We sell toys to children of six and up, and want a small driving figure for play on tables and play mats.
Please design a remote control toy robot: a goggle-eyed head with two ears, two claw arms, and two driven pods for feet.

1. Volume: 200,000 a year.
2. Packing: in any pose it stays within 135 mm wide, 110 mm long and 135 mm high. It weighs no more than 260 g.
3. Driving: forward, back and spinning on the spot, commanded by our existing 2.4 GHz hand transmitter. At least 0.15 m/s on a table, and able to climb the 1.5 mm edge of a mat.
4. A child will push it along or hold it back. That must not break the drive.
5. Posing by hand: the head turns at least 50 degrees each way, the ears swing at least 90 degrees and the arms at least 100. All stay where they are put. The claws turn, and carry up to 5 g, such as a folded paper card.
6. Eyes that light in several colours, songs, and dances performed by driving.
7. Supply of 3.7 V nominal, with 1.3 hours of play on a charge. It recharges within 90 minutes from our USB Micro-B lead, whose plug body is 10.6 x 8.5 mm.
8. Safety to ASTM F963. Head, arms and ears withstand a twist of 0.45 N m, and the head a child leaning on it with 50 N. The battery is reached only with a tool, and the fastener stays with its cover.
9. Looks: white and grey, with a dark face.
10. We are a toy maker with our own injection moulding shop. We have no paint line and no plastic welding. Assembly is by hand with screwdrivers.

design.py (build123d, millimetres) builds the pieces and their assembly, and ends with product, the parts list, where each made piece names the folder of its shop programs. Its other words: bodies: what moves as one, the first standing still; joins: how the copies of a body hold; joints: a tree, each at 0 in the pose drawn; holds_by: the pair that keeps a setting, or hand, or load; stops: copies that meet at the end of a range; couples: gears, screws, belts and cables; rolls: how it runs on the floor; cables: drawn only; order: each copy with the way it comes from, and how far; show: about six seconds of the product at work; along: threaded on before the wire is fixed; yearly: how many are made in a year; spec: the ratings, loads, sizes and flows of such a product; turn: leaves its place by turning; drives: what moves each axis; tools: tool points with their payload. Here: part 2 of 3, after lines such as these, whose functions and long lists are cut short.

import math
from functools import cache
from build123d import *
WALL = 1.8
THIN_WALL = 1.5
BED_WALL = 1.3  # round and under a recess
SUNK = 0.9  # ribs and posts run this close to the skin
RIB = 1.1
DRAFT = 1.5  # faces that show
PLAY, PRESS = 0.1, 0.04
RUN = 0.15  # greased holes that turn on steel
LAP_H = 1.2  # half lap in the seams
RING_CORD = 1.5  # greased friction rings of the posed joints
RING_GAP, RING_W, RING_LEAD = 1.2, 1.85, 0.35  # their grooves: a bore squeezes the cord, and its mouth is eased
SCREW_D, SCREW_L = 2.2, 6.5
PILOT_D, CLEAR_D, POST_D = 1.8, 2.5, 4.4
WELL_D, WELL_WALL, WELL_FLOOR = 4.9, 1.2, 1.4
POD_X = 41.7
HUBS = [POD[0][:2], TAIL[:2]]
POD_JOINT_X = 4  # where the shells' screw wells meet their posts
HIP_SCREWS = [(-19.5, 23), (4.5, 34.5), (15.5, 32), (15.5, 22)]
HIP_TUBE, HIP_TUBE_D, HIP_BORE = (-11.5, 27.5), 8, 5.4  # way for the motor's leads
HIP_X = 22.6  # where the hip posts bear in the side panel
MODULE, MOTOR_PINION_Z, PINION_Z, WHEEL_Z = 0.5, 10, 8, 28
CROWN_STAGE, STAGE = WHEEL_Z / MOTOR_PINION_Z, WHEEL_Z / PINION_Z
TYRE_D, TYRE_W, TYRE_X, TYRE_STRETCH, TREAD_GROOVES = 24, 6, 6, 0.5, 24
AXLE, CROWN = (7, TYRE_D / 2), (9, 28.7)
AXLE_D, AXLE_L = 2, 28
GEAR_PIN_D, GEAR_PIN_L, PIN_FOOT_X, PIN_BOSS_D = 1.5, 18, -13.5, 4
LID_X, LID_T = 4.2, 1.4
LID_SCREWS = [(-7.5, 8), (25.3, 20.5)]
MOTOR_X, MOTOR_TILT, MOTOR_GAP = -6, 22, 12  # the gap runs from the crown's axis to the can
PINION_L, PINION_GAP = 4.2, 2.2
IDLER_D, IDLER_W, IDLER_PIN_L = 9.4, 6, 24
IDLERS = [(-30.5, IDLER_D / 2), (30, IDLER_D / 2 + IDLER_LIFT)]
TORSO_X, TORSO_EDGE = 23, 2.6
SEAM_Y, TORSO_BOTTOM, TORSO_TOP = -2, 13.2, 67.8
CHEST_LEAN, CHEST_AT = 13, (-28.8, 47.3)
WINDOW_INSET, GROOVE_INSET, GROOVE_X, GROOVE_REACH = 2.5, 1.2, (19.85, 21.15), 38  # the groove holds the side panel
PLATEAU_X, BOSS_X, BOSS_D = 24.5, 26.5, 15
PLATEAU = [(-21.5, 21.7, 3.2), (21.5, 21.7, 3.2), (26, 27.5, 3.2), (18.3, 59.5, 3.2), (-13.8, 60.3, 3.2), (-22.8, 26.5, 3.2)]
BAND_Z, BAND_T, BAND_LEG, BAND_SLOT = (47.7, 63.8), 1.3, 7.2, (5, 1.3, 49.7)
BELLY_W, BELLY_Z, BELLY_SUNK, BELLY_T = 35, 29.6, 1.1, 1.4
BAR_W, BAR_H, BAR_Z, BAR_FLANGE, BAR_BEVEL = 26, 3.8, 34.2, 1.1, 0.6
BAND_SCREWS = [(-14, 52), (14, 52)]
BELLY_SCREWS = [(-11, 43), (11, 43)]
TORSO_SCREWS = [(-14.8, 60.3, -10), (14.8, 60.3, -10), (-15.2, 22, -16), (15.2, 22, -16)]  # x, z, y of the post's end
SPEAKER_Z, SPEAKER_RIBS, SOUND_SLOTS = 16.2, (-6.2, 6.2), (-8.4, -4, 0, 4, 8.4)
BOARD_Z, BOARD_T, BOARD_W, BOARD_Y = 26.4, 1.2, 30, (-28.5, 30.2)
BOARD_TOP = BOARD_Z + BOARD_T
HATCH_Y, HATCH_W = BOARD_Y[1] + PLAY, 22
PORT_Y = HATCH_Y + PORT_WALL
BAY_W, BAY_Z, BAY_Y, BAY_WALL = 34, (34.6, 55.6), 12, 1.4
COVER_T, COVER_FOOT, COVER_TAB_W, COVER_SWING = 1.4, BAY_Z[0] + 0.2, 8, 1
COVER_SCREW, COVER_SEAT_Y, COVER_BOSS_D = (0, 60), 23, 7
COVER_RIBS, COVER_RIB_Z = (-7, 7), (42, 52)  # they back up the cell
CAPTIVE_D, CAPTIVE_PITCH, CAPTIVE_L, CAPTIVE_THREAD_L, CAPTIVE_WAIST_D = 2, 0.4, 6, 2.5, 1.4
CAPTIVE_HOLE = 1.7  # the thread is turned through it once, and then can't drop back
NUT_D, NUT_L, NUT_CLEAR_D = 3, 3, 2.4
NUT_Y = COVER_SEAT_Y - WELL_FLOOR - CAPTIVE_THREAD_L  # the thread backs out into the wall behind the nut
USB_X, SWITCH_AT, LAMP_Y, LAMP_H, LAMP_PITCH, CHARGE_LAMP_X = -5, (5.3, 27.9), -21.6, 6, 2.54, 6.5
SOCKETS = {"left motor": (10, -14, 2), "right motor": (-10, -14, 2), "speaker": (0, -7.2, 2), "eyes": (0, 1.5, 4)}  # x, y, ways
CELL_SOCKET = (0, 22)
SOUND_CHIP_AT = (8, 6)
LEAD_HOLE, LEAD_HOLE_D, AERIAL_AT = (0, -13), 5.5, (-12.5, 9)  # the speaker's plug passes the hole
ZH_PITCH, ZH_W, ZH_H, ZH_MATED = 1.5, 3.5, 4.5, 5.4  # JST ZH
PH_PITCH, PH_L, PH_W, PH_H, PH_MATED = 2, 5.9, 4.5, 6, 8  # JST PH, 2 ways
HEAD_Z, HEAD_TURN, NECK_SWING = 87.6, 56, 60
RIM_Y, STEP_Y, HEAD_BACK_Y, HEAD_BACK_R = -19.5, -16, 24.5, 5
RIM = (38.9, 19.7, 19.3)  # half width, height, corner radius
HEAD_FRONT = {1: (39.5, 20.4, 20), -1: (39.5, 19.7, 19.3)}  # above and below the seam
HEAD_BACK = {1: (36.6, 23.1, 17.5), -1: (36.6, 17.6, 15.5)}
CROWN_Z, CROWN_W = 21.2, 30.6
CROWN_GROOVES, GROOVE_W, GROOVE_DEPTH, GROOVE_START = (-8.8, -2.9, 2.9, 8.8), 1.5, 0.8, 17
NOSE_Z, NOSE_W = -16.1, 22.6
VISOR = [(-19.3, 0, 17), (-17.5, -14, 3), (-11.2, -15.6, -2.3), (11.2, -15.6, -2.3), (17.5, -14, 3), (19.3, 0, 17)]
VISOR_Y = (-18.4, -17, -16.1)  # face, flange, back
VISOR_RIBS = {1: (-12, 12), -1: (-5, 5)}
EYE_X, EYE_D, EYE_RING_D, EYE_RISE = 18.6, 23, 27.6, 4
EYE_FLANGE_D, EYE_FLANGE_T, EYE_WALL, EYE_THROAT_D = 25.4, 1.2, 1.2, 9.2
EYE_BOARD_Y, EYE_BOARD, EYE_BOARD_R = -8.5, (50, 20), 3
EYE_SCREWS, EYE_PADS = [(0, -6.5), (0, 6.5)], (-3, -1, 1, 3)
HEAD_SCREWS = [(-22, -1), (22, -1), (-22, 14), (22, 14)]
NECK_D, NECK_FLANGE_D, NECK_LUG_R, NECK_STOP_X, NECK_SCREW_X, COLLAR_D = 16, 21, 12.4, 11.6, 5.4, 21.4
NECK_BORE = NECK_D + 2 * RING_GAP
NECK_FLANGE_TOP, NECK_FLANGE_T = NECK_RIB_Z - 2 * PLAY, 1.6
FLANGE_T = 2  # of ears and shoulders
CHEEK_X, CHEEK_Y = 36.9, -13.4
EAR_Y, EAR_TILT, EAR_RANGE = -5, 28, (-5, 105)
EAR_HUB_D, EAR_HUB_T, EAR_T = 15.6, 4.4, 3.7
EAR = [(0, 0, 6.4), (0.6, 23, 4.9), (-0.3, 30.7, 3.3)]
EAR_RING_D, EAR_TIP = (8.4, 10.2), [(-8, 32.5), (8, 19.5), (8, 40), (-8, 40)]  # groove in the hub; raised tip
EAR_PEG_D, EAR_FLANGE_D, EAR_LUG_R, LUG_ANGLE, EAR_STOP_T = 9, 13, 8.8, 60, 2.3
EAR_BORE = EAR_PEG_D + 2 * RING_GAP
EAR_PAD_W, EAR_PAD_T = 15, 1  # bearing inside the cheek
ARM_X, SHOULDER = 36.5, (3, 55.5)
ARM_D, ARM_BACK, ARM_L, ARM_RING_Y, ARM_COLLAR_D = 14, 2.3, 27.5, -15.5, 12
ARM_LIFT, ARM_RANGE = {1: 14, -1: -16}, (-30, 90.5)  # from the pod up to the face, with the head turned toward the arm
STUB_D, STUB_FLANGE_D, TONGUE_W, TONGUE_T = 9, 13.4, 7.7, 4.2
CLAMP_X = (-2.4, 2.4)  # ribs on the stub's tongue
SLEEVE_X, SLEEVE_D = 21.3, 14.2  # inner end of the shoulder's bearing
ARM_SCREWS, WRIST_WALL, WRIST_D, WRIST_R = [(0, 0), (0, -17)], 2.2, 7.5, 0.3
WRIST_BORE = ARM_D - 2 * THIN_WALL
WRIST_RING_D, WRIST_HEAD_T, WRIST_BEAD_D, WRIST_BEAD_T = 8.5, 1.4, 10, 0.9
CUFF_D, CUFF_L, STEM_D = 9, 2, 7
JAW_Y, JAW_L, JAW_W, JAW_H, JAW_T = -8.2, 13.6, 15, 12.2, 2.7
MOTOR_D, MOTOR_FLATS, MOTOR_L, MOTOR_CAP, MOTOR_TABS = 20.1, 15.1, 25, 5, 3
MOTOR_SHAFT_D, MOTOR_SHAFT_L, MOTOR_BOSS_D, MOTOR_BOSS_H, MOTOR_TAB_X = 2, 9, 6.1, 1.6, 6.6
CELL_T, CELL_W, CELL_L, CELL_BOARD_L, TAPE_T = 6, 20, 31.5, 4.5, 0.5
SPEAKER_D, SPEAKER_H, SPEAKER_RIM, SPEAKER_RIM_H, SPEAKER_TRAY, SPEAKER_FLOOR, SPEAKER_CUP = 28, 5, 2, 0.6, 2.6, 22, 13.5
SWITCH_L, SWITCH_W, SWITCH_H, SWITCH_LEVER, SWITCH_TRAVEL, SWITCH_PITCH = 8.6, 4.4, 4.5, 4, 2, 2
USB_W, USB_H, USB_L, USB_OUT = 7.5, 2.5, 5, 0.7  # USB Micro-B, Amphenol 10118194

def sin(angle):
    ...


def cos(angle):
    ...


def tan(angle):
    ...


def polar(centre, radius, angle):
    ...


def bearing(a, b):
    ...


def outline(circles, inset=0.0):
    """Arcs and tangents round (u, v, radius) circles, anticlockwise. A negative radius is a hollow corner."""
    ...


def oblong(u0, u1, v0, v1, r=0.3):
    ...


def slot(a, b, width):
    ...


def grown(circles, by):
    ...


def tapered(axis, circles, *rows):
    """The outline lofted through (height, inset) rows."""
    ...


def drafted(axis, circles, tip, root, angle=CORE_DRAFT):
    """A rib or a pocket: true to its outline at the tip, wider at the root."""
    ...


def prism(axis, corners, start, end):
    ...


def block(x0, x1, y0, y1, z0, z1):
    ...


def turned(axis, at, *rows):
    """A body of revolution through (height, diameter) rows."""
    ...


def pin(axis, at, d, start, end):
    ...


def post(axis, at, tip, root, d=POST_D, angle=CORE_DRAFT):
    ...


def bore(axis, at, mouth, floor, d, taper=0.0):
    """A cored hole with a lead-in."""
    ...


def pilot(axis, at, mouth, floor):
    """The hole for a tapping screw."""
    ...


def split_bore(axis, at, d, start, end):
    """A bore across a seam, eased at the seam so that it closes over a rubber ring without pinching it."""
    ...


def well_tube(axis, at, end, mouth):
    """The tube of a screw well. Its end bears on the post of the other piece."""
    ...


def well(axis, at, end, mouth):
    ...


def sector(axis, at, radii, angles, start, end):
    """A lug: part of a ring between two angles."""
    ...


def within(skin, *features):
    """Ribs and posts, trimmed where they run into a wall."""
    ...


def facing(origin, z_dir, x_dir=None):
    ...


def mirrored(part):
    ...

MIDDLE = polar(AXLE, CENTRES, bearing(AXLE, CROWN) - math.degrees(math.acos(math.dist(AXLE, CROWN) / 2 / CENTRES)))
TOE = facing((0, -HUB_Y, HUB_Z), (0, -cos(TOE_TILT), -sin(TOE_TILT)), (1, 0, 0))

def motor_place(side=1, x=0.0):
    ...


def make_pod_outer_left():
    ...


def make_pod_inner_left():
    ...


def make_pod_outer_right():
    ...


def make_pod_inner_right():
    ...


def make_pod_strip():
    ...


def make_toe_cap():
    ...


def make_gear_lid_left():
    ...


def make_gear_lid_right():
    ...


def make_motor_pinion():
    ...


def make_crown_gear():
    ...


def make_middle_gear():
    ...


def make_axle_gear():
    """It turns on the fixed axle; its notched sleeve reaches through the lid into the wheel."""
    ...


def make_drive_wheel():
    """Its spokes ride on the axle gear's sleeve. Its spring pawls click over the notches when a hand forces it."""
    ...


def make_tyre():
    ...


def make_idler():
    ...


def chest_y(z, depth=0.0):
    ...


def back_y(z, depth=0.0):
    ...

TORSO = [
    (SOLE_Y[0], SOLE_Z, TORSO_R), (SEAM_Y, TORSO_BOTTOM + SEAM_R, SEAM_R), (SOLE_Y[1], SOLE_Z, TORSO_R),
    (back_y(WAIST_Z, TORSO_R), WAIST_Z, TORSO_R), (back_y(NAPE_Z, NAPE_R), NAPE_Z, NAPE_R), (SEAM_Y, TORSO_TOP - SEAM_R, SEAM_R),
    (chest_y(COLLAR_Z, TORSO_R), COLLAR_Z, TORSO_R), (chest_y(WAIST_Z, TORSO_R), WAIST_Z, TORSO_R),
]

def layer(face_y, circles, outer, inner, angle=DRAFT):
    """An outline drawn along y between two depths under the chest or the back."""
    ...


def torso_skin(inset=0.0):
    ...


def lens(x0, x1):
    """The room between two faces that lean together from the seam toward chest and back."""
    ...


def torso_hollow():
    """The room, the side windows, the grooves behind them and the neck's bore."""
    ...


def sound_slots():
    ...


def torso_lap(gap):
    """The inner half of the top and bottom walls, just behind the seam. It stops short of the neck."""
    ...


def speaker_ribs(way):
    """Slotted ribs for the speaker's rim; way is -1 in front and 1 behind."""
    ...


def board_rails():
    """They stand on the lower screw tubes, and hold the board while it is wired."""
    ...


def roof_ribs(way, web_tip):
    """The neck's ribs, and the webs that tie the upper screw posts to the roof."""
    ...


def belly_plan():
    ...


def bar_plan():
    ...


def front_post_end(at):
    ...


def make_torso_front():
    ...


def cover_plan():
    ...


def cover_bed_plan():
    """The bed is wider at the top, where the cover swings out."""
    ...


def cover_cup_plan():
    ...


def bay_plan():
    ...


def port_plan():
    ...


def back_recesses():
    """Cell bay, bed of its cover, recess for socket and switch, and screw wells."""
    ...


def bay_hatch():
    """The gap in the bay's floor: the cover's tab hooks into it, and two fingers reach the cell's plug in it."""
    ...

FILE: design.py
@cache
def make_torso_rear():
    usb_z, lever_z = BOARD_TOP + USB_H / 2, BOARD_TOP + SWITCH_W / 2
    usb_window = oblong(USB_X - USB_W / 2 - 0.25, USB_X + USB_W / 2 + 0.25, usb_z - USB_H / 2 - 0.2, usb_z + USB_H / 2 + 0.2, 0.6)
    lever_window = oblong(SWITCH_AT[0] - 2.5, SWITCH_AT[0] + 2.5, lever_z - 1.25, lever_z + 1.25)
    with BuildPart() as shell:
        add(torso_skin())
        add(block(-30, 30, SEAM_Y, -40, 0, 80), mode=Mode.SUBTRACT)
        add(torso_lap(PLAY), mode=Mode.SUBTRACT)
        add(torso_hollow(), mode=Mode.SUBTRACT)
        inside = [
            drafted("Y", grown(bay_plan(), BAY_WALL), BAY_Y - BAY_WALL, 40),
            layer(back_y, grown(cover_bed_plan(), 1.1), 0.5, COVER_T + BED_WALL, -DRAFT),
            drafted("Y", grown(port_plan(), BED_WALL), HATCH_Y, 40, 3),
            drafted("Y", grown(cover_cup_plan(), WELL_WALL), COVER_SEAT_Y - WELL_FLOOR - BED_WALL, 40),
            post("Y", COVER_SCREW, NUT_Y - NUT_L, COVER_SEAT_Y, COVER_BOSS_D + 0.4),
            *[well_tube("Y", (x, z), end, 40) for x, z, end in TORSO_SCREWS],
        ]
        add(within(torso_skin(SUNK), *inside))
        add(speaker_ribs(1))
        add(board_rails())
        add(roof_ribs(1, SEAM_Y + LAP_H + 0.3))
        add(back_recesses(), mode=Mode.SUBTRACT)
        add([bay_hatch(), pin("Y", COVER_SCREW, NUT_D, NUT_Y - NUT_L - 0.1, NUT_Y)], mode=Mode.SUBTRACT)
        add([tapered("Y", window, (HATCH_Y - 0.1, -0.4), (HATCH_Y + 0.3, 0), (PORT_Y + 1, 0)) for window in (usb_window, lever_window)], mode=Mode.SUBTRACT)
        add(sound_slots(), mode=Mode.SUBTRACT)
    return shell.part


def make_cell_cover():
    low, hook = COVER_FOOT, HATCH_Y - PLAY
    with BuildPart() as cover:
        add(layer(back_y, cover_plan(), 0, COVER_T, 0))
        add(within(torso_skin(0.1), post("Y", COVER_SCREW, COVER_SEAT_Y - WELL_FLOOR, 30, COVER_BOSS_D)))
        add([post("Y", COVER_SCREW, COVER_SEAT_Y, 30, WELL_D), pin("Y", COVER_SCREW, CAPTIVE_HOLE, NUT_Y, 30)], mode=Mode.SUBTRACT)
        tab = [(hook - 1.2, low - 1.6), (hook - 0.4, low - 1.6), (hook, low - 1.2), (hook, low), (back_y(low, 0.5), low), (back_y(low + 1.4, 0.5), low + 1.4), (hook - 1.2, low + 1.3)]
        add(prism("X", tab, -COVER_TAB_W / 2, COVER_TAB_W / 2))
        ribs = [drafted("Y", oblong(x - RIB / 2, x + RIB / 2, *COVER_RIB_Z), BAY_Y + TAPE_T + CELL_T + 0.6, 35) for x in COVER_RIBS]
        add(within(torso_skin(SUNK), *ribs))
    return cover.part


def chest_wrap(offset):
    """The chest and its two corners, grown by an offset, with legs that flare for the mould."""
    x, r = TORSO_X - TORSO_EDGE, TORSO_EDGE + offset
    plan = [(-x, TORSO_EDGE, r), (x, TORSO_EDGE, r), (x + 0.35, 20, r), (-x - 0.35, 20, r)]
    return Location((0, *CHEST_AT), (-CHEST_LEAN, 0, 0)) * tapered("Z", plan, (-20, 0), (35, 0))


def make_chest_band():
    low, high = BAND_Z
    slot_w, slot_h, slot_z = BAND_SLOT
    with BuildPart() as band:
        add(chest_wrap(BAND_T))
        add(prism("X", [(-34, low + 0.1), (chest_y(low, BAND_LEG), low - 0.1), (chest_y(high, BAND_LEG), high + 0.1), (-34, high - 0.2)], -30, 30), mode=Mode.INTERSECT)
        outer = [f for f in band.faces() if abs(f.normal_at().Z) > 0.9]
        fillet([e for f in outer for e in f.edges() if e.center().Y < chest_y(e.center().Z, 2.5)], 0.5)
        add(chest_wrap(0.03), mode=Mode.SUBTRACT)
        for at in BAND_SCREWS:
            add(post("Y", at, front_post_end(at), -36) & chest_wrap(0.5))
            add(pilot("Y", at, front_post_end(at), front_post_end(at) - SCREW_L + WELL_FLOOR - 0.5), mode=Mode.SUBTRACT)
        add(layer(chest_y, slot(((slot_h - slot_w) / 2, slot_z), ((slot_w - slot_h) / 2, slot_z), slot_h), -3, 0.3, 0), mode=Mode.SUBTRACT)
    return band.part


def make_belly_panel():
    with BuildPart() as panel:
        add(layer(chest_y, belly_plan(), BELLY_SUNK - BELLY_T, BELLY_SUNK, 0))
        chamfer(panel.faces().sort_by(SortBy.AREA)[-2:].sort_by(Axis.Y)[0].edges(), 0.3)
        for at in BELLY_SCREWS:
            add(within(torso_skin(0.5), post("Y", at, front_post_end(at), -36)))
            add(pilot("Y", at, front_post_end(at), front_post_end(at) - SCREW_L + WELL_FLOOR - 0.5), mode=Mode.SUBTRACT)
        add(layer(chest_y, grown(bar_plan(), 0.25), -2, 2, 0), mode=Mode.SUBTRACT)
        chamfer(panel.faces().sort_by(SortBy.AREA)[-2:].sort_by(Axis.Y)[0].inner_wires()[0].edges(), BAR_BEVEL)
    return panel.part


def make_light_bar():
    with BuildPart() as bar:
        add(layer(chest_y, bar_plan(), -0.5, BELLY_SUNK + 0.5, 0))
        fillet(bar.faces().sort_by(SortBy.AREA)[-2:].sort_by(Axis.Y)[0].edges(), 0.6)
        add(layer(chest_y, grown(bar_plan(), BAR_FLANGE), BELLY_SUNK, BELLY_SUNK + BAR_FLANGE, 0))
    return bar.part


def side_panel_room(wall=THIN_WALL):
    border = tapered("X", TORSO, (GROOVE_X[0] - 1, WINDOW_INSET + wall - 0.1), (TORSO_X - 0.05 - wall, WINDOW_INSET + wall))
    return border + tapered("X", PLATEAU, (TORSO_X - 0.6 - wall, wall * 0.6), (PLATEAU_X - wall, wall * 0.6 + 1))


def side_panel_cups():
    return [post("X", at, HIP_X, 30, POST_D + 2 * PLAY) for at in HIP_SCREWS]


def side_panel_ribs():
    """They carry each hip post to the rim, and the middle one to the shoulder's sleeve."""
    ribs = []
    for y in sorted({y for y, _ in HIP_SCREWS}):
        top = SHOULDER[1] - (STUB_FLANGE_D + RIB) / 2 - 0.2 if abs(y - SHOULDER[0]) < SLEEVE_D / 2 else TORSO_TOP
        ribs.append(drafted("X", slot((y, TORSO_BOTTOM), (y, top), RIB), GROOVE_X[0], PLATEAU_X, 1))
    return within(side_panel_room(THIN_WALL - 0.3), *ribs)


@cache
def make_side_panel_left():
    inner, outer = GROOVE_X
    with BuildPart() as panel:
        add(tapered("X", TORSO, (inner - 1, GROOVE_INSET + PLAY - 0.02), (outer + 1, GROOVE_INSET + PLAY + 0.04)) & lens(inner + PLAY / 2, outer - PLAY / 2))
        add(tapered("X", TORSO, (outer - 0.2, WINDOW_INSET + 0.06), (TORSO_X - 0.05, WINDOW_INSET + 0.12)))
        add(tapered("X", PLATEAU, (TORSO_X - 0.2, -0.2), (PLATEAU_X, 1)))
        add(turned("X", SHOULDER, (TORSO_X - 0.2, BOSS_D + 0.2), (BOSS_X - 0.4, BOSS_D), (BOSS_X, BOSS_D - 0.8)))
        add(side_panel_room(), mode=Mode.SUBTRACT)
        add(side_panel_ribs())
        add(post("X", SHOULDER, SLEEVE_X, PLATEAU_X - 1, SLEEVE_D))
        add(bore("X", SHOULDER, SLEEVE_X, SLEEVE_X + RING_W, STUB_D + 2 * RING_GAP), mode=Mode.SUBTRACT)  # the ring's seat
        add(pin("X", SHOULDER, STUB_D + 2 * PLAY, SLEEVE_X, BOSS_X + 1), mode=Mode.SUBTRACT)
        add([well_tube("X", at, inner, PLATEAU_X - 0.5) for at in HIP_SCREWS])
        add(side_panel_cups(), mode=Mode.SUBTRACT)
        add([well("X", at, HIP_X, 15) for at in HIP_SCREWS], mode=Mode.SUBTRACT)
        add(bore("X", HIP_TUBE, PLATEAU_X, 20, HIP_TUBE_D + 0.3), mode=Mode.SUBTRACT)
    return panel.part


def make_side_panel_right():
    return mirrored(make_side_panel_left())


# ---------------------------------------------------------------- head
def head_section(half, y, size, inset):
    """The outline of one half, carried on past the seam; it leans in from the seam for draft."""
    w, h, r = size
    top = w - r / cos(DRAFT) - (h - r) * tan(DRAFT)
    foot = w + 30 * tan(DRAFT) - 8 / cos(DRAFT)
    wire = outline([(-foot, -30, 8), (foot, -30, 8), (top, h - r, r), (-top, h - r, r)], inset)
    return Location((0, y, 0), (0, 90 - 90 * half, 0)) * Plane.XZ.location * wire


def head_end(half, y, way):
    """All that lies beyond an end face, which leans in from the seam."""
    lean = -way * 30 * tan(1)
    return prism("X", [(y - lean, -30 * half), (y + lean, 30 * half), (y + way * 9, 30 * half), (y + way * 9, -30 * half)], -50, 50)


def channel(width, floor, way, inset):
    """A shallow trough along the head, with ramps of 40 degrees."""
    x, z = width / 2 - 0.5, floor + way * 1.5
    circles = [(-x, z, 1.5), (x, z, 1.5), (x + 9.5, z + way * 8, 1.5), (-x - 9.5, z + way * 8, 1.5)]
    return tapered("Y", circles[::way], (-30, -inset), (30, -inset))


@cache
def head_skin(half, inset=0.0):
    """The upper (1) or lower (-1) half. With an inset it is the room, and runs past the seam."""
    front = RIM_Y + inset * 1.2
    rows = [(RIM_Y - 1, RIM), (STEP_Y - 0.3, RIM), (STEP_Y + 0.3, HEAD_FRONT[half]), (HEAD_BACK_Y + 1, HEAD_BACK[half])]
    with BuildPart() as skin:
        add(Solid.make_loft([head_section(half, y, size, inset) for y, size in rows], ruled=True))
        add([head_end(half, front, -1), head_end(half, HEAD_BACK_Y - inset, 1), block(-50, 50, -30, 30, -half * 3, -half * 50)], mode=Mode.SUBTRACT)
        for end, radius in ((-1, HEAD_BACK_R - inset), (0, 0.6))[:1 if inset else 2]:
            fillet([e for e in skin.faces().sort_by(Axis.Y)[end].edges() if e.center().Z * half > -2.9], radius)
        add(block(-50, 50, -30, 30, -half * 2 * bool(inset), -half * 50), mode=Mode.SUBTRACT)
        add(channel(CROWN_W, CROWN_Z, 1, inset) if half > 0 else channel(NOSE_W, NOSE_Z, -1, inset), mode=Mode.SUBTRACT)
        for side in (1, -1):  # flats for the ears
            cheek = oblong(*sorted((side * CHEEK_X, side * 50)), CHEEK_Y, 40, 0.8)
            add(tapered("Z", cheek, (-half * 5, 5 * tan(DRAFT) - inset), (half * 25, -25 * tan(DRAFT) - inset)), mode=Mode.SUBTRACT)
    return skin.part


def head_openings():
    return [tapered("Y", VISOR, (-60, 0), (STEP_Y, 0)), *[split_bore("X", (EAR_Y, 0), EAR_BORE, side * 25, side * 80) for side in (1, -1)]]


def head_lap(gap):
    """The inner half of the wall at the seam, behind the ears' bearings."""
    seam = section(head_skin(-1, WALL / 2 + 0.05 - gap), Plane.XY, mode=Mode.PRIVATE).face()
    return Solid.extrude(Location((0, 0, -0.4)) * seam, (0, 0, LAP_H + gap + 0.4)) & block(-50, 50, EAR_Y + EAR_PAD_W / 2 + 1 - gap, 30, -5, 5)


def head_fittings(half):
    """Ribs behind the visor and behind the eye board, and the ears' bearings and stops."""
    tip = 15.6 if half > 0 else NOSE_Z + 4.2
    parts = [drafted("Z", slot((x, VISOR_Y[2] + PLAY + RIB / 2), (x, VISOR_Y[2] + 3.5), RIB), tip, half * 22) for x in VISOR_RIBS[half]]
    parts += [drafted("Z", slot((x, EYE_BOARD_Y + BOARD_T + 0.25 + RIB / 2), (x, y), RIB), half * 0.2, half * 22) for x, y in HEAD_SCREWS[:2]]
    reach = (EAR_RANGE[1] - EAR_RANGE[0] + LUG_ANGLE) / 2
    near, far = polar((EAR_Y, 0), EAR_FLANGE_D / 2 + 0.3, half * reach), polar((EAR_Y, 0), EAR_LUG_R + 0.5, half * reach)
    stop = [(near[0] - EAR_STOP_T, near[1] + half * 0.5), near, far, (far[0] + 0.2, half * 22), (near[0] - EAR_STOP_T - 0.2, half * 22)]
    for side in (1, -1):
        pad = CHEEK_X - WALL - EAR_PAD_T
        parts.append(drafted("Z", oblong(*sorted((side * pad, side * 40)), EAR_Y - EAR_PAD_W / 2, EAR_Y + EAR_PAD_W / 2), 0, half * 22))
        x = pad - PLAY - FLANGE_T
        parts.append(prism("X", stop, side * 30, side * 40) & prism("Y", [(side * x, 0), (side * 40, 0), (side * 40, half * 22), (side * (x - 0.3), half * 22)], -20, 20))
    return within(head_skin(half, 1.0), *parts)


@cache
def make_head_top():
    with BuildPart() as shell:
        add(head_skin(1))
        add(head_skin(1, WALL), mode=Mode.SUBTRACT)
        add(head_lap(PLAY), mode=Mode.SUBTRACT)
        add(head_fittings(1))
        add(head_openings(), mode=Mode.SUBTRACT)
        for at in HEAD_SCREWS:
            add(within(head_skin(1, 1.0), post("Z", at, 0, 25)))
            add(pilot("Z", at, 0, 18), mode=Mode.SUBTRACT)
        for x in CROWN_GROOVES:
            add(drafted("Z", slot((x, GROOVE_START), (x, 30), GROOVE_W - 0.5), CROWN_Z - GROOVE_DEPTH, CROWN_Z + 0.5, 25), mode=Mode.SUBTRACT)
    return shell.part


def head_wells():
    return [well("Z", at, 0, -22) for at in HEAD_SCREWS]


@cache
def make_head_bottom():
    foot = TORSO_TOP + 0.02 - HEAD_Z
    with BuildPart() as shell:
        add(head_skin(-1))
        add(head_lap(0))
        add(head_skin(-1, WALL), mode=Mode.SUBTRACT)
        add(head_fittings(-1))
        add(head_openings(), mode=Mode.SUBTRACT)
        add(within(head_skin(-1, 1.0), *[well_tube("Z", at, 0, -22) for at in HEAD_SCREWS]))
        add(head_wells(), mode=Mode.SUBTRACT)
        add(post("Z", (0, 0), foot, NOSE_Z + 0.5, COLLAR_D, DRAFT))
        add(post("Z", (0, 0), NOSE_Z, foot - 0.1, NECK_D + PLAY), mode=Mode.SUBTRACT)
        add([pin("Z", (x, 0), CLEAR_D, -22, -10) for x in (-NECK_SCREW_X, NECK_SCREW_X)], mode=Mode.SUBTRACT)
        add(tapered("Z", slot((0, -2.8), (0, 2.8), 5), (-22, 0), (-10, 0)), mode=Mode.SUBTRACT)  # eye leads
    return shell.part


def make_neck():
    """Its ring lies between the journal and the head's collar."""
    top, flange, journal = NOSE_Z, NECK_FLANGE_TOP - HEAD_Z, TORSO_TOP - RING_W - HEAD_Z
    foot, journal_d = flange - NECK_FLANGE_T, NECK_BORE - 2 * PLAY
    with BuildPart() as neck:
        add(turned("Z", (0, 0), (foot, NECK_FLANGE_D), (flange, NECK_FLANGE_D - 0.1), (flange, journal_d), (journal, journal_d - 0.02), (journal, NECK_D), (top - 0.4, NECK_D - 0.1), (top, NECK_D - 0.9)))
        add(sector("Z", (0, 0), (NECK_FLANGE_D / 2 - 1, NECK_LUG_R), (NECK_SWING, 180 - NECK_SWING), foot, flange))
        add(post("Z", (0, 0), top + 0.1, foot - 0.1, NECK_D - 2 * WALL), mode=Mode.SUBTRACT)
        for x in (-NECK_SCREW_X, NECK_SCREW_X):
            add(post("Z", (x, 0), foot, top, POST_D - 0.2))
            add(pilot("Z", (x, 0), top, foot - 1), mode=Mode.SUBTRACT)
    return neck.part


def make_visor():
    face, flange, back = VISOR_Y
    with BuildPart() as visor:
        add(tapered("Y", VISOR, (face, PLAY + 0.04), (flange + 0.1, PLAY)))
        add(tapered("Y", VISOR, (flange, -0.72), (back, -0.75)))
        for x in (-EYE_X, EYE_X):
            add(turned("Y", (x, 0), (RIM_Y, EYE_RING_D - 1.2), (RIM_Y + 0.3, EYE_RING_D - 0.4), (face + 0.1, EYE_RING_D)))
            add(post("Y", (x, 0), back + 2, back - 0.1, EYE_FLANGE_D + 2.3, 1))
            add(post("Y", (x, 0), back, back + 2.1, EYE_FLANGE_D + 2 * PLAY, 1), mode=Mode.SUBTRACT)
            add(post("Y", (x, 0), RIM_Y - 0.1, back + 0.1, EYE_D + PLAY, 1), mode=Mode.SUBTRACT)
        for at in EYE_SCREWS:
            add(post("Y", at, EYE_BOARD_Y, back - 0.1))
            add(pilot("Y", at, EYE_BOARD_Y, back - 0.3), mode=Mode.SUBTRACT)
    return visor.part


def make_eye_dome():
    """It stands on its flange's back; z points out of the face."""
    r, wall = EYE_D / 2, EYE_WALL
    shoulder = EYE_FLANGE_T + VISOR_Y[2] - RIM_Y - 0.3
    with BuildPart() as dome:
        with BuildSketch(Plane.XZ):
            with BuildLine():
                Polyline((r - wall - 0.1, shoulder - 0.8), (r - wall, 0), (EYE_FLANGE_D / 2, 0), (EYE_FLANGE_D / 2 - 0.03, EYE_FLANGE_T), (r, EYE_FLANGE_T), (r - 0.06, shoulder))
                TangentArc((0, shoulder + EYE_RISE), (r - 0.06, shoulder), tangent=(1, 0))
                Line((0, shoulder + EYE_RISE), (0, shoulder + EYE_RISE - 1.3))
                TangentArc((0, shoulder + EYE_RISE - 1.3), (r - wall - 0.1, shoulder - 0.8), tangent=(1, 0))
            make_face()
        revolve(axis=Axis.Z)
    return dome.part


EYE_CUP_H = EYE_BOARD_Y - VISOR_Y[2] - EYE_FLANGE_T


def make_eye_cup():
    """A dark bowl that stands on the eye board and presses the dome home; z points out of the face."""
    rim, throat, mouth = EYE_FLANGE_D / 2, EYE_THROAT_D / 2, EYE_D / 2 - EYE_WALL
    with BuildPart() as cup:
        with BuildSketch(Plane.XZ):
            with BuildLine():
                Polyline((throat, 0.9), (throat, 0), (throat + 1.3, 0))
                RadiusArc((throat + 1.3, 0), (mouth + 0.8, EYE_CUP_H - 1.1), -15)
                Polyline((mouth + 0.8, EYE_CUP_H - 1.1), (rim - 0.03, EYE_CUP_H - 1.1), (rim, EYE_CUP_H), (mouth, EYE_CUP_H))
                RadiusArc((throat, 0.9), (mouth, EYE_CUP_H), -14)
            make_face()
        revolve(axis=Axis.Z)
    return cup.part


EAR_FLANGE_X = -WALL - EAR_PAD_T - RUN


def ear_hollows():
    blade = [(0.1, 12.6, 2.9), *grown(EAR[1:], -1.2)]
    return [drafted("X", blade, EAR_T - 1.4, -1, 2), post("X", (0, 0), EAR_HUB_T - 1.6, EAR_FLANGE_X - FLANGE_T - 1, EAR_PEG_D - 2.8)]


@cache
def make_ear_left():
    lug = sum(EAR_RANGE) / 2  # the lug points back when the ear is in mid range
    with BuildPart() as ear:
        add(tapered("X", EAR, (0, 0), (EAR_T - 0.8, 0.08), (EAR_T, 0.9)))
        tip = tapered("X", EAR, (EAR_T - 0.1, 0.8), (EAR_T + 0.45, 1.3))
        add(tip & prism("X", EAR_TIP, 0, 9))
        add(turned("X", (0, 0), (0, EAR_HUB_D), (EAR_HUB_T - 1.6, EAR_HUB_D - 0.15), (EAR_HUB_T, EAR_HUB_D - 3.6)))
        add(post("X", (0, 0), EAR_HUB_T - 0.4, EAR_HUB_T + 0.1, EAR_RING_D[1], 20) - post("X", (0, 0), EAR_HUB_T + 0.2, EAR_HUB_T - 0.5, EAR_RING_D[0], 20), mode=Mode.SUBTRACT)
        add(pin("X", (0, 0), EAR_PEG_D, 0.5, -RING_W))  # the ring's seat
        add(pin("X", (0, 0), EAR_BORE - 2 * PLAY, -RING_W, EAR_FLANGE_X))  # journal
        add(pin("X", (0, 0), EAR_FLANGE_D, EAR_FLANGE_X, EAR_FLANGE_X - FLANGE_T))
        add(sector("X", (0, 0), (EAR_FLANGE_D / 2 - 1, EAR_LUG_R), (lug - LUG_ANGLE / 2, lug + LUG_ANGLE / 2), EAR_FLANGE_X - FLANGE_T, EAR_FLANGE_X))
        add(ear_hollows(), mode=Mode.SUBTRACT)
    return ear.part


def make_ear_right():
    return mirrored(make_ear_left())


# ---------------------------------------------------------------- arms
ARM_COLLAR_X = BOSS_X + 0.02 - ARM_X
STUB_FLANGE_X = SLEEVE_X - PLAY - ARM_X
STUB_END_X = -5.5  # where the journal turns into the tongue
WRIST_HEAD_Y = WRIST_WALL + PLAY  # from the forearm's end
WRIST_RING_Y = WRIST_HEAD_Y + WRIST_HEAD_T
WRIST_BEAD_Y = WRIST_RING_Y + RING_W


def capsule(inset=0.0):
    r = ARM_D / 2 - inset
    front, bevel = -ARM_L + (WRIST_WALL * inset / THIN_WALL), 2 - 1.15 * inset
    ring = [] if inset else [(r, ARM_RING_Y + 0.35), (r - 0.3, ARM_RING_Y), (r, ARM_RING_Y - 0.35)]
    with BuildPart() as body:
        with BuildSketch():
            with BuildLine():
                Polyline((r, ARM_BACK), *ring, (r, front + 1.1 * bevel), (r - bevel, front), (0, front), (0, ARM_BACK + r))
                RadiusArc((0, ARM_BACK + r), (r, ARM_BACK), r)
            make_face()
        revolve(axis=Axis.Y)
    return body.part.rotate(Axis.Y, 90)


def arm_bores():
    d, inside = WRIST_D + 2 * PLAY, WRIST_WALL - ARM_L
    wrist = turned("Y", (0, 0), (-60, d + 2 * WRIST_R), (-ARM_L, d + 2 * WRIST_R), (WRIST_R - ARM_L, d), (inside - WRIST_R, d), (inside + 1, d + 2 * WRIST_R + 2))
    return [pin("X", (0, 0), STUB_D + PLAY, -30, -2), wrist, split_bore("Y", (0, 0), WRIST_BORE, WRIST_RING_Y - 0.3 - ARM_L, WRIST_BEAD_Y + 0.3 - ARM_L)]


def arm_shell(half):
    with BuildPart() as shell:
        add(capsule())
        add(pin("X", (0, 0), ARM_COLLAR_D, ARM_COLLAR_X, 0))
        add(capsule(THIN_WALL), mode=Mode.SUBTRACT)
        add(arm_bores(), mode=Mode.SUBTRACT)
        add(block(-20, 20, -40, 20, 0, -half * 20), mode=Mode.SUBTRACT)
    return shell.part


@cache
def make_arm_top_left():
    with BuildPart() as shell:
        add(arm_shell(1))
        clamps = [drafted("Z", slot((x, -TONGUE_W / 2), (x, TONGUE_W / 2), RIB), TONGUE_T / 2 + 0.02, 8) for x in CLAMP_X]
        posts = [turned("Z", at, (-TONGUE_T / 2, POST_D - 0.6), (0.3 - TONGUE_T / 2, POST_D), (8, POST_D + 0.17)) for at in ARM_SCREWS]
        add(within(capsule(0.7), *clamps, *posts))
        add([pilot("Z", at, -TONGUE_T / 2, ARM_D / 2 - THIN_WALL - 0.2) for at in ARM_SCREWS], mode=Mode.SUBTRACT)
    return shell.part


@cache
def make_arm_bottom_left():
    with BuildPart() as shell:
        add(arm_shell(-1))
        add(within(capsule(0.7), *[well_tube("Z", at, end, -8) for at, end in zip(ARM_SCREWS, (-TONGUE_T / 2, 0))]))
        add(bore("Z", ARM_SCREWS[1], 0, -TONGUE_T / 2, POST_D + RUN), mode=Mode.SUBTRACT)  # locates the other shell's post
        add([well("Z", at, -TONGUE_T / 2, -8) for at in ARM_SCREWS], mode=Mode.SUBTRACT)
    return shell.part


def make_arm_top_right():
    return mirrored(make_arm_top_left())


def make_arm_bottom_right():
    return mirrored(make_arm_bottom_left())


def stub_hollow():
    return post("X", (0, 0), STUB_END_X - THIN_WALL, STUB_FLANGE_X - FLANGE_T - 1, STUB_D - 3.2)


def stub_eye():
    return pin("Z", (0, 0), POST_D + 2 * PLAY, -40, 40)


@cache
def make_shoulder_stub():
    """The same on both sides. It has no stop of its own: a forced arm lands on pod or head, and so can't twist the tongue."""
    with BuildPart() as stub:
        add(turned("X", (0, 0), (STUB_FLANGE_X - FLANGE_T, STUB_FLANGE_D), (STUB_FLANGE_X, STUB_FLANGE_D - 0.05), (STUB_FLANGE_X, STUB_D), (STUB_END_X - 0.4, STUB_D - 0.17), (STUB_END_X, STUB_D - 0.9)))
        add(tapered("X", oblong(-TONGUE_W / 2, TONGUE_W / 2, -TONGUE_T / 2, TONGUE_T / 2, 0.7), (STUB_END_X - 0.5, -0.04), (3.5, 0.04), (3.9, 0.4)))
        add([stub_hollow(), stub_eye()], mode=Mode.SUBTRACT)
    return stub.part


def claw_hollow():
    return turned("Y", (0, 0), (JAW_Y - 0.5, 2.3), (WRIST_HEAD_Y + 0.5, 2.5), (WRIST_RING_Y + 0.5, 5.2), (30, 5.7))

def claw_stem():
    """Stem, cuff and journal, then a piston that carries the ring inside the forearm."""
    head_d, seat_d, end = WRIST_BORE - 0.4, WRIST_BORE - 2 * RING_GAP, WRIST_BEAD_Y + WRIST_BEAD_T
    with BuildPart() as stem:
        add(turned("Y", (0, 0), (JAW_Y - 1.5, STEM_D), (-CUFF_L, STEM_D), (-CUFF_L, CUFF_D - 0.8), (0.4 - CUFF_L, CUFF_D), (-0.02, CUFF_D), (-0.02, WRIST_D),
                   (WRIST_HEAD_Y, WRIST_D), (WRIST_HEAD_Y, head_d - 0.4), (WRIST_HEAD_Y + 0.2, head_d), (WRIST_RING_Y, head_d), (WRIST_RING_Y, seat_d),
                   (WRIST_BEAD_Y, seat_d), (WRIST_BEAD_Y, WRIST_BEAD_D), (end - 0.4, WRIST_BEAD_D), (end, WRIST_BEAD_D - 1.2)))
        fillet([e for e in stem.edges().filter_by(GeomType.CIRCLE) if e.radius < WRIST_D / 2 + 0.01 and e.arc_center.Y > JAW_Y], WRIST_R)
    return stem.part


def make_claw():
    """Its origin lies on the forearm's end."""
    x, tip, half = JAW_W / 2, JAW_Y - JAW_L, JAW_H / 2
    outer = [(x - 1.5, tip - 2, 1.2), (x - 5, JAW_Y - 7, 5), (1.8, JAW_Y - 4, 4), (-1.8, JAW_Y - 4, 4), (5 - x, JAW_Y - 7, 5), (1.5 - x, tip - 2, 1.2)]
    inner = [(u, v, r - JAW_T) for u, v, r in outer[1:5]]
    inner = [(x - JAW_T - 1.3, tip - 4, 1), *inner, (JAW_T + 1.3 - x, tip - 4, 1)]
    lean = half * tan(1)
    with BuildPart() as claw:
        add(tapered("Z", outer, (-half, lean + 0.5), (0.5 - half, lean), (0, 0), (half - 0.5, lean), (half, lean + 0.5)))
        add(tapered("Z", inner, (-half, -lean - 0.5), (0.5 - half, -lean), (0, 0), (half - 0.5, -lean), (half, -lean - 0.5)), mode=Mode.SUBTRACT)
        side_view = [(tip + 2.7, 2.6 - half, 2.6), (5, -half, 2.6), (5, half, 2.6), (tip + 2.7, half - 2.6, 2.6), (tip + 2.8, 0, 2.8)]
        add(tapered("X", side_view, (-x - 1, 0), (x + 1, 0)), mode=Mode.INTERSECT)
        add(claw_stem())
        add(claw_hollow(), mode=Mode.SUBTRACT)
    return claw.part


# ---------------------------------------------------------------- boards
def make_main_board():
    with BuildPart() as board:
        with BuildSketch():
            with Locations((0, sum(BOARD_Y) / 2)):
                RectangleRounded(BOARD_W, BOARD_Y[1] - BOARD_Y[0], 1)
            with Locations(LEAD_HOLE):
                Circle(LEAD_HOLE_D / 2, mode=Mode.SUBTRACT)
        extrude(amount=BOARD_T)
    return board.part


def make_eye_board():
    with BuildPart() as board:
        with BuildSketch():
            RectangleRounded(*EYE_BOARD, EYE_BOARD_R)
            with Locations(*EYE_SCREWS):
                Circle(CLEAR_D / 2, mode=Mode.SUBTRACT)
        extrude(amount=BOARD_T)
    return board.part


# ---------------------------------------------------------------- bought parts
def make_screw():
    with BuildPart() as screw:
        add(turned("Z", (0, 0), (-SCREW_L, 0.4), (1.76 - SCREW_L, SCREW_D), (0, SCREW_D), (0, 4.2), (1.06, 4.2), (1.83, 2.8)))
        with Locations((0, 0, 1.83)):
            Box(2.2, 0.5, 1.9, mode=Mode.SUBTRACT)
            Box(0.5, 2.2, 1.9, mode=Mode.SUBTRACT)
    return screw.part


def make_cover_screw():
    waist = CAPTIVE_THREAD_L - CAPTIVE_L
    with BuildPart() as screw:
        add(turned("Z", (0, 0), (-CAPTIVE_L, 1.5), (0.25 - CAPTIVE_L, CAPTIVE_D), (waist, CAPTIVE_D), (waist, CAPTIVE_WAIST_D), (0, CAPTIVE_WAIST_D), (0, 4), (0.7, 4), (1.6, 2.4)))
        with Locations((0, 0, 1.6)):
            Box(2, 0.5, 1.8, mode=Mode.SUBTRACT)
            Box(0.5, 2, 1.8, mode=Mode.SUBTRACT)
    return screw.part


def make_cover_nut():
    """Its knurl, which the boss is moulded round, is drawn smooth."""
    with BuildPart() as nut:
        add(pin("Z", (0, 0), NUT_D, -NUT_L, 0))
        add(pin("Z", (0, 0), CAPTIVE_D, -NUT_L, 0), mode=Mode.SUBTRACT)
    return nut.part


def dowel(d, length):
    with BuildPart() as part:
        add(pin("Z", (0, 0), d, 0, length))
        chamfer(part.edges().filter_by(GeomType.CIRCLE), d / 10)
    return part.part


def make_gear_pin():
    return dowel(GEAR_PIN_D, GEAR_PIN_L)


def make_drive_axle():
    return dowel(AXLE_D, AXLE_L)


def make_idler_pin():
    return dowel(AXLE_D, IDLER_PIN_L)


def o_ring(inside):
    with BuildPart() as ring:
        Torus((inside + RING_CORD) / 2, RING_CORD / 2)
    return ring.part


def make_neck_ring():
    return o_ring(NECK_D)


def make_shoulder_ring():
    return o_ring(STUB_D)


def make_ear_ring():
    return o_ring(EAR_PEG_D)


def make_wrist_ring():
    return o_ring(WRIST_RING_D)


def make_motor():
    with BuildPart() as motor:
        for start, length, less in ((0, MOTOR_L - MOTOR_CAP, 0), (MOTOR_CAP - MOTOR_L, MOTOR_CAP, 1)):
            with BuildSketch(Plane.XY.offset(start)):
                Circle((MOTOR_D - less) / 2)
                Rectangle(MOTOR_D + 1, MOTOR_FLATS - less, mode=Mode.INTERSECT)
            extrude(amount=-length)
        fillet(motor.faces().sort_by(Axis.Z)[-1].edges(), 0.9)
        add(pin("Z", (0, 0), MOTOR_BOSS_D, -MOTOR_L - MOTOR_TABS / 2, MOTOR_BOSS_H))
        add(pin("Z", (0, 0), MOTOR_SHAFT_D + 0.04, -MOTOR_BOSS_H - 1, MOTOR_BOSS_H + 1), mode=Mode.SUBTRACT)
        add([block(x - 0.2, x + 0.2, -1, 1, -MOTOR_L - MOTOR_TABS, -MOTOR_L) for x in (-MOTOR_TAB_X, MOTOR_TAB_X)])
    return motor.part


def make_motor_shaft():
    with BuildPart() as shaft:
        add(pin("Z", (0, 0), MOTOR_SHAFT_D, -MOTOR_BOSS_H - 0.9, MOTOR_SHAFT_L))
        chamfer(shaft.edges().group_by(Axis.Z)[-1], 0.2)
    return shaft.part


def make_motor_capacitor():
    """A ceramic disc whose legs lie across the motor's terminals."""
    z = -MOTOR_L - MOTOR_TABS + 0.55
    with BuildPart() as capacitor:
        add(pin("Z", (0, 0), 4, z - 0.8, z + 0.8))
        add(pin("X", (0, z), 0.5, 0.2 - MOTOR_TAB_X, MOTOR_TAB_X - 0.2))
    return capacitor.part


def make_cell():
    with BuildPart() as cell:
        add(block(-CELL_L / 2, CELL_L / 2 - CELL_BOARD_L, -CELL_W / 2, CELL_W / 2, 0, CELL_T))
        fillet(cell.edges().filter_by(Axis.X), 0.3 * CELL_T)
        fillet(cell.faces().sort_by(Axis.X)[0].edges(), 0.12 * CELL_T)
    return cell.part


def make_cell_protection():
    with BuildPart() as board:
        with Locations(((CELL_L - CELL_BOARD_L) / 2, 0, CELL_T / 2)):
            Box(CELL_BOARD_L, CELL_W - 1.5, 3.6)
        fillet(board.faces().sort_by(Axis.X)[-1].edges(), 0.5)
    return board.part


def make_cell_tape():
    with BuildPart() as tape:
        add(block(-12, 8, -7.5, 7.5, -TAPE_T, 0))
    return tape.part


def make_speaker_basket():
    a, b, g = SPEAKER_D / 2 - SPEAKER_RIM - 0.8, SPEAKER_FLOOR / 2, -SPEAKER_RIM_H
    with BuildPart() as basket:
        with BuildSketch(Plane.XZ):
            with BuildLine():
                Polyline((0, -SPEAKER_TRAY), (b, -SPEAKER_TRAY), (a, g), (SPEAKER_D / 2, g), (SPEAKER_D / 2, g - 0.5), (a + 0.5, g - 0.5), (b + 0.4, -SPEAKER_TRAY - 0.5), (0, -SPEAKER_TRAY - 0.5), close=True)
            make_face()
        revolve(axis=Axis.Z)
        with PolarLocations((SPEAKER_CUP + SPEAKER_FLOOR) / 4, 6):
            Cylinder(1.1, 20, mode=Mode.SUBTRACT)
        add(pin("Z", (0, 0), SPEAKER_CUP, -SPEAKER_H, -SPEAKER_TRAY))
        fillet(basket.edges().group_by(Axis.Z)[0], 0.5)
    return basket.part


def make_speaker_cone():
    a, g, c = SPEAKER_D / 2 - SPEAKER_RIM, -SPEAKER_RIM_H, SPEAKER_CUP * 0.36
    roll, low = 0.07 * SPEAKER_D, -SPEAKER_TRAY + 0.6
    with BuildPart() as cone:
        with BuildSketch(Plane.XZ):
            with BuildLine():
                for up in (0, 0.25):
                    Line((a - 0.02, g + up), (a - 0.8, g + up))
                    ThreePointArc((a - 0.8, g + up), (a - 0.8 - roll / 2, g + up + 0.1 * roll), (a - 0.8 - roll, g + up))
                    Line((a - 0.8 - roll, g + up), (c, low + up))
                    ThreePointArc((c, low + up), (c / 2, low + up + 0.19 * c), (0, low + up + 0.25 * c))
                Line((a - 0.02, g), (a - 0.02, g + 0.25))
                Line((0, low + 0.25 * c), (0, low + 0.25 * c + 0.25))
            make_face()
        revolve(axis=Axis.Z)
    return cone.part


def make_speaker_gasket():
    with BuildPart() as gasket:
        add(pin("Z", (0, 0), SPEAKER_D, -SPEAKER_RIM_H, 0))
        add(pin("Z", (0, 0), SPEAKER_D - 2 * SPEAKER_RIM, -SPEAKER_RIM_H, 0), mode=Mode.SUBTRACT)
    return gasket.part


SPEAKER_PADS_R = (SPEAKER_FLOOR + SPEAKER_CUP) / 4


def make_speaker_terminals():
    top = -SPEAKER_TRAY - 0.5
    with BuildPart() as terminals:
        add(block(-2.55, 2.55, -SPEAKER_PADS_R - 1.8, -SPEAKER_PADS_R + 1.8, top - 0.6, top))
        add([pin("Z", (x, -SPEAKER_PADS_R), 2.1, top - 0.8, top - 0.6) for x in (-1.35, 1.35)])
    return terminals.part


def make_switch_body():
    """A right-angle slide switch; its lever points along y. Its three pins and two frame legs are left off."""
    with BuildPart() as body:
        add(block(-SWITCH_L / 2, SWITCH_L / 2, -SWITCH_H / 2, SWITCH_H / 2, 0, SWITCH_W))
        with Locations((0, SWITCH_H / 2, SWITCH_W / 2)):
            Box(2 + SWITCH_TRAVEL + 0.1, 2, 1.7, mode=Mode.SUBTRACT)
    return body.part


def make_switch_lever():
    with BuildPart() as lever:
        with Locations((-SWITCH_TRAVEL / 2, SWITCH_H / 2 - 0.95, SWITCH_W / 2)):
            Box(2, SWITCH_LEVER + 0.95, 1.5, align=(Align.CENTER, Align.MIN, Align.CENTER))
    return lever.part


def make_usb_socket():
    """Its mouth of 6.9 x 1.85 lies on y = 0."""
    with BuildPart() as socket:
        for inset, depth, mode in ((0, USB_L, Mode.ADD), (0.3, 3.8, Mode.SUBTRACT)):
            x, low, high = USB_W / 2 - inset, inset, USB_H - inset
            add(prism("Y", [(1 - x, low), (x - 1, low), (x, low + 1), (x, high), (-x, high), (-x, low + 1)], 0, -depth), mode=mode)
        add(block(-2.5, 2.5, -3.9, -1, 1.3, 1.9))
    return socket.part


def bent_lamp():
    """A 3 mm LED on bent legs; it shines along -y."""
    with BuildPart() as lamp:
        add(turned("Y", (0, LAMP_H), (-1.27, 3.8), (-2.27, 3.8), (-2.27, 3), (-5, 3)))
        with Locations((0, -5, LAMP_H)):
            Sphere(1.49)
        for x in (-LAMP_PITCH / 2, LAMP_PITCH / 2):
            add([block(x - 0.25, x + 0.25, -0.25, 0.25, 0, LAMP_H + 0.25), block(x - 0.25, x + 0.25, -1.3, 0, LAMP_H - 0.25, LAMP_H + 0.25)])
    return lamp.part


def make_chest_lamp():
    return bent_lamp()


def make_charge_lamp():
    return bent_lamp()


def make_eye_lamp():
    """Red, green and blue in one package; it shines along z."""
    with BuildPart() as lamp:
        add(block(-2.5, 2.5, -2.5, 2.5, 0, 1.6))
        add(pin("Z", (0, 0), 4, 1.4, 2), mode=Mode.SUBTRACT)
    return lamp.part


def make_sound_chip():
    """An SOP-8 package."""
    with BuildPart() as chip:
        add(block(-2.45, 2.45, -1.95, 1.95, 0, 1.6))
        add([block(x - 0.2, x + 0.2, -3, 3, 0, 0.2) for x in (-1.905, -0.635, 0.635, 1.905)])
    return chip.part


def jst_socket(length, width, height):
    x, y = length / 2, width / 2
    with BuildPart() as socket:
        add(block(-x, x, -y, y, 0, height))
        add(block(0.5 - x, x - 0.5, 0.5 - y, y - 0.5, 1, height), mode=Mode.SUBTRACT)
        add(block(-0.5, 0.5, 0, width, 2, height), mode=Mode.SUBTRACT)  # keyway
    return socket.part


def jst_plug(length, width, height, mated):
    x, y = length / 2, width / 2
    with BuildPart() as plug:
        add(block(0.49 - x, x - 0.49, 0.49 - y, y - 0.49, 1, height))
        add(block(-x, x, 0.5 - y, y - 0.5, height, mated))
        add(block(-0.45, 0.45, 0, y, 2.1, mated))  # key
    return plug.part


def make_socket_2():
    return jst_socket(3 * ZH_PITCH, ZH_W, ZH_H)


def make_socket_4():
    return jst_socket(5 * ZH_PITCH, ZH_W, ZH_H)


def make_cell_socket():
    return jst_socket(PH_L, PH_W, PH_H)


def make_plug_2():
    return jst_plug(3 * ZH_PITCH, ZH_W, ZH_H, ZH_MATED)


def make_plug_4():
    return jst_plug(5 * ZH_PITCH, ZH_W, ZH_H, ZH_MATED)


def make_cell_plug():
    return jst_plug(PH_L, PH_W, PH_H, PH_MATED)


# ---------------------------------------------------------------- places
SIDES = {1: "left", -1: "right"}
HOME = Location((0, 0, 0))
HEAD = Location((0, SEAM_Y, HEAD_Z), (0, 0, HEAD_TURN))
CELL = facing((0, BAY_Y + TAPE_T, sum(BAY_Z) / 2), (0, 1, 0), (1, 0, 0))
SPEAKER = facing((0, SEAM_Y, SPEAKER_Z), (0, 0, -1), (-1, 0, 0))
SWITCH = Location((*SWITCH_AT, BOARD_TOP))
EYE_BOARD_AT = HEAD * facing((0, EYE_BOARD_Y + BOARD_T, 0), (0, -1, 0), (1, 0, 0))


def pod(side):
    return Location((side * POD_X, 0, 0))


def in_pod(side, at, x=0.0, angle=0.0, way=1):
    """A round piece across a pod, at x from the seam, with its z outward (way 1) or inward."""
    return facing((side * (POD_X + x), *at), (side * way, 0, 0), (0, cos(angle), sin(angle)))


def meshed(wheel, angle, pinion):
    """How a pinion stands when the wheel that it drives has a tooth at this angle."""
    line = bearing(wheel, pinion)
    return line + 180 + 180 / PINION_Z - (angle - line) * STAGE


MIDDLE_ANGLE = meshed(AXLE, 0, MIDDLE)
CROWN_ANGLE = meshed(MIDDLE, MIDDLE_ANGLE, CROWN)
PINION_ANGLE = (CROWN_ANGLE - 180 - MOTOR_TILT) * CROWN_STAGE + 180 / MOTOR_PINION_Z


def motor(side):
    return motor_place(side, POD_X)


def pinion(side):
    return motor(side) * Location((0, 0, PINION_GAP), (0, 0, side * (90 + PINION_ANGLE)))


def arm(side):
    return Location((side * ARM_X, *SHOULDER), (-ARM_LIFT[side], 0, 0))


def claw(side):
    return arm(side) * Location((0, -ARM_L, 0))


def ear(side):
    return HEAD * Location((side * (CHEEK_X + 0.05), EAR_Y, 0), (-EAR_TILT, 0, 0))


def eye(side, y):
    return HEAD * facing((side * EYE_X, y, 0), (0, -1, 0), (1, 0, 0))


def socket(name):
    return Location((*SOCKETS[name][:2], BOARD_TOP))


def point(place, *at):
    return [round(v, 3) for v in (place * Location(at or (0, 0, 0))).position]


def way(place, *direction):
    return [round(v, 5) for v in (place * Location(direction)).position - place.position]


if __name__ == "__main__":
    screw = make_screw()
    assembly = Compound(children=[
        HOME * make_torso_front(),  # Torso front-1
        HOME * make_torso_rear(),  # Torso rear-1
        HOME * make_chest_band(),  # Chest band-1
        HOME * make_belly_panel(),  # Belly panel-1
        HOME * make_light_bar(),  # Light bar-1
        HOME * make_cell_cover(),  # Cell cover-1
        facing((COVER_SCREW[0], COVER_SEAT_Y, COVER_SCREW[1]), (0, 1, 0)) * make_cover_screw(),  # Cover screw-1
        facing((COVER_SCREW[0], NUT_Y - NUT_L, COVER_SCREW[1]), (0, -1, 0), (1, 0, 0)) * make_cover_nut(),  # Cover nut-1
        HOME * make_side_panel_left(),  # Side panel left-1
        HOME * make_side_panel_right(),  # Side panel right-1
        *[facing((x, end + WELL_FLOOR, z), (0, 1, 0)) * screw for x, z, end in TORSO_SCREWS],  # Screw
        *[facing((at[0], front_post_end(at) + WELL_FLOOR, at[1]), (0, 1, 0)) * screw for at in BAND_SCREWS + BELLY_SCREWS],  # Screw
        *[in_pod(side, at, HIP_X - WELL_FLOOR - POD_X, way=-1) * screw for side in SIDES for at in HIP_SCREWS],  # Screw
        *[in_pod(side, at, LID_X + LID_T) * screw for side in SIDES for at in LID_SCREWS],  # Screw
        *[in_pod(side, at, POD_JOINT_X - WELL_FLOOR, way=-1) * screw for side in SIDES for at in HUBS],  # Screw
        *[arm(side) * facing((*at, -TONGUE_T / 2 - WELL_FLOOR), (0, 0, -1)) * screw for side in SIDES for at in ARM_SCREWS],  # Screw
        *[HEAD * facing((*at, -WELL_FLOOR), (0, 0, -1)) * screw for at in HEAD_SCREWS],  # Screw
        *[HEAD * Location((side * NECK_SCREW_X, 0, NOSE_Z + WALL)) * screw for side in SIDES],  # Screw
        *[HEAD * facing((x, EYE_BOARD_Y + BOARD_T, z), (0, 1, 0)) * screw for x, z in EYE_SCREWS],  # Screw
        Location((0, 0, BOARD_Z)) * make_main_board(),  # Main board-1
        Location((USB_X, BOARD_Y[1] + USB_OUT, BOARD_TOP)) * make_usb_socket(),  # USB socket-1
        SWITCH * make_switch_body(),  # Switch body-1
        SWITCH * make_switch_lever(),  # Switch lever-1
        Location((0, LAMP_Y, BOARD_TOP)) * make_chest_lamp(),  # Chest lamp-1
        Location((CHARGE_LAMP_X, LAMP_Y, BOARD_TOP)) * make_charge_lamp(),  # Charge lamp-1
        Location((*SOUND_CHIP_AT, BOARD_TOP)) * make_sound_chip(),  # Sound chip-1
        Location((*CELL_SOCKET, BOARD_TOP)) * make_cell_socket(),  # Cell socket-1
        Location((*CELL_SOCKET, BOARD_TOP)) * make_cell_plug(),  # Cell plug-1
        *[socket(name) * make_socket_2() for name in list(SOCKETS)[:3]],  # Socket 2-way
        *[socket(name) * make_plug_2() for name in list(SOCKETS)[:3]],  # Plug 2-way
        socket("eyes") * make_socket_4(),  # Socket 4-way-1
        socket("eyes") * make_plug_4(),  # Plug 4-way-1
        CELL * make_cell_tape(),  # Cell tape-1
        CELL * make_cell(),  # Cell-1
        CELL * make_cell_protection(),  # Cell protection-1
        SPEAKER * make_speaker_basket(),  # Speaker basket-1
        SPEAKER * make_speaker_cone(),  # Speaker cone-1
        SPEAKER * make_speaker_gasket(),  # Speaker gasket-1
        SPEAKER * make_speaker_terminals(),  # Speaker terminals-1
        pod(1) * make_pod_inner_left(),  # Pod inner left-1
        pod(1) * make_pod_outer_left(),  # Pod outer left-1
        pod(1) * make_gear_lid_left(),  # Gear lid left-1
        pod(-1) * make_pod_inner_right(),  # Pod inner right-1
        pod(-1) * make_pod_outer_right(),  # Pod outer right-1
        pod(-1) * make_gear_lid_right(),  # Gear lid right-1
        *[pod(side) * make_pod_strip() for side in SIDES],  # Pod strip
        *[pod(side) * TOE * make_toe_cap() for side in SIDES],  # Toe cap
        *[motor(side) * make_motor() for side in SIDES],  # Motor
        *[motor(side) * make_motor_shaft() for side in SIDES],  # Motor shaft
        *[motor(side) * make_motor_capacitor() for side in SIDES],  # Motor capacitor
        *[pinion(side) * make_motor_pinion() for side in SIDES],  # Motor pinion
        *[in_pod(side, at, PIN_FOOT_X) * make_gear_pin() for side in SIDES for at in (CROWN, MIDDLE)],  # Gear pin
        *[in_pod(side, CROWN, angle=CROWN_ANGLE) * make_crown_gear() for side in SIDES],  # Crown gear
        *[in_pod(side, MIDDLE, angle=MIDDLE_ANGLE) * make_middle_gear() for side in SIDES],  # Middle gear
        *[in_pod(side, AXLE) * make_axle_gear() for side in SIDES],  # Axle gear
        *[in_pod(side, AXLE, PIN_FOOT_X) * make_drive_axle() for side in SIDES],  # Drive axle
        *[in_pod(side, AXLE, TYRE_X + TYRE_W / 2) * make_drive_wheel() for side in SIDES],  # Drive wheel
        *[in_pod(side, AXLE, TYRE_X + TYRE_W / 2) * make_tyre() for side in SIDES],  # Tyre
        *[in_pod(side, at, -IDLER_PIN_L / 2) * make_idler_pin() for side in SIDES for at in IDLERS],  # Idler pin
        *[in_pod(side, at) * make_idler() for side in SIDES for at in IDLERS],  # Idler
        arm(1) * make_shoulder_stub(),  # Shoulder stub left-1
        arm(1) * make_arm_top_left(),  # Arm top left-1
        arm(1) * make_arm_bottom_left(),  # Arm bottom left-1
        arm(-1) * Location((0, 0, 0), (0, 0, 180)) * make_shoulder_stub(),  # Shoulder stub right-1
        arm(-1) * make_arm_top_right(),  # Arm top right-1
        arm(-1) * make_arm_bottom_right(),  # Arm bottom right-1
        *[facing((side * (SLEEVE_X + RING_W / 2), *SHOULDER), (1, 0, 0)) * make_shoulder_ring() for side in SIDES],  # Shoulder ring
        *[claw(side) * make_claw() for side in SIDES],  # Claw
        *[claw(side) * facing((0, WRIST_RING_Y + RING_W / 2, 0), (0, 1, 0)) * make_wrist_ring() for side in SIDES],  # Wrist ring
        HEAD * make_neck(),  # Neck-1
        Location((0, SEAM_Y, TORSO_TOP - RING_W / 2)) * make_neck_ring(),  # Neck ring-1
        HEAD * make_head_bottom(),  # Head bottom-1
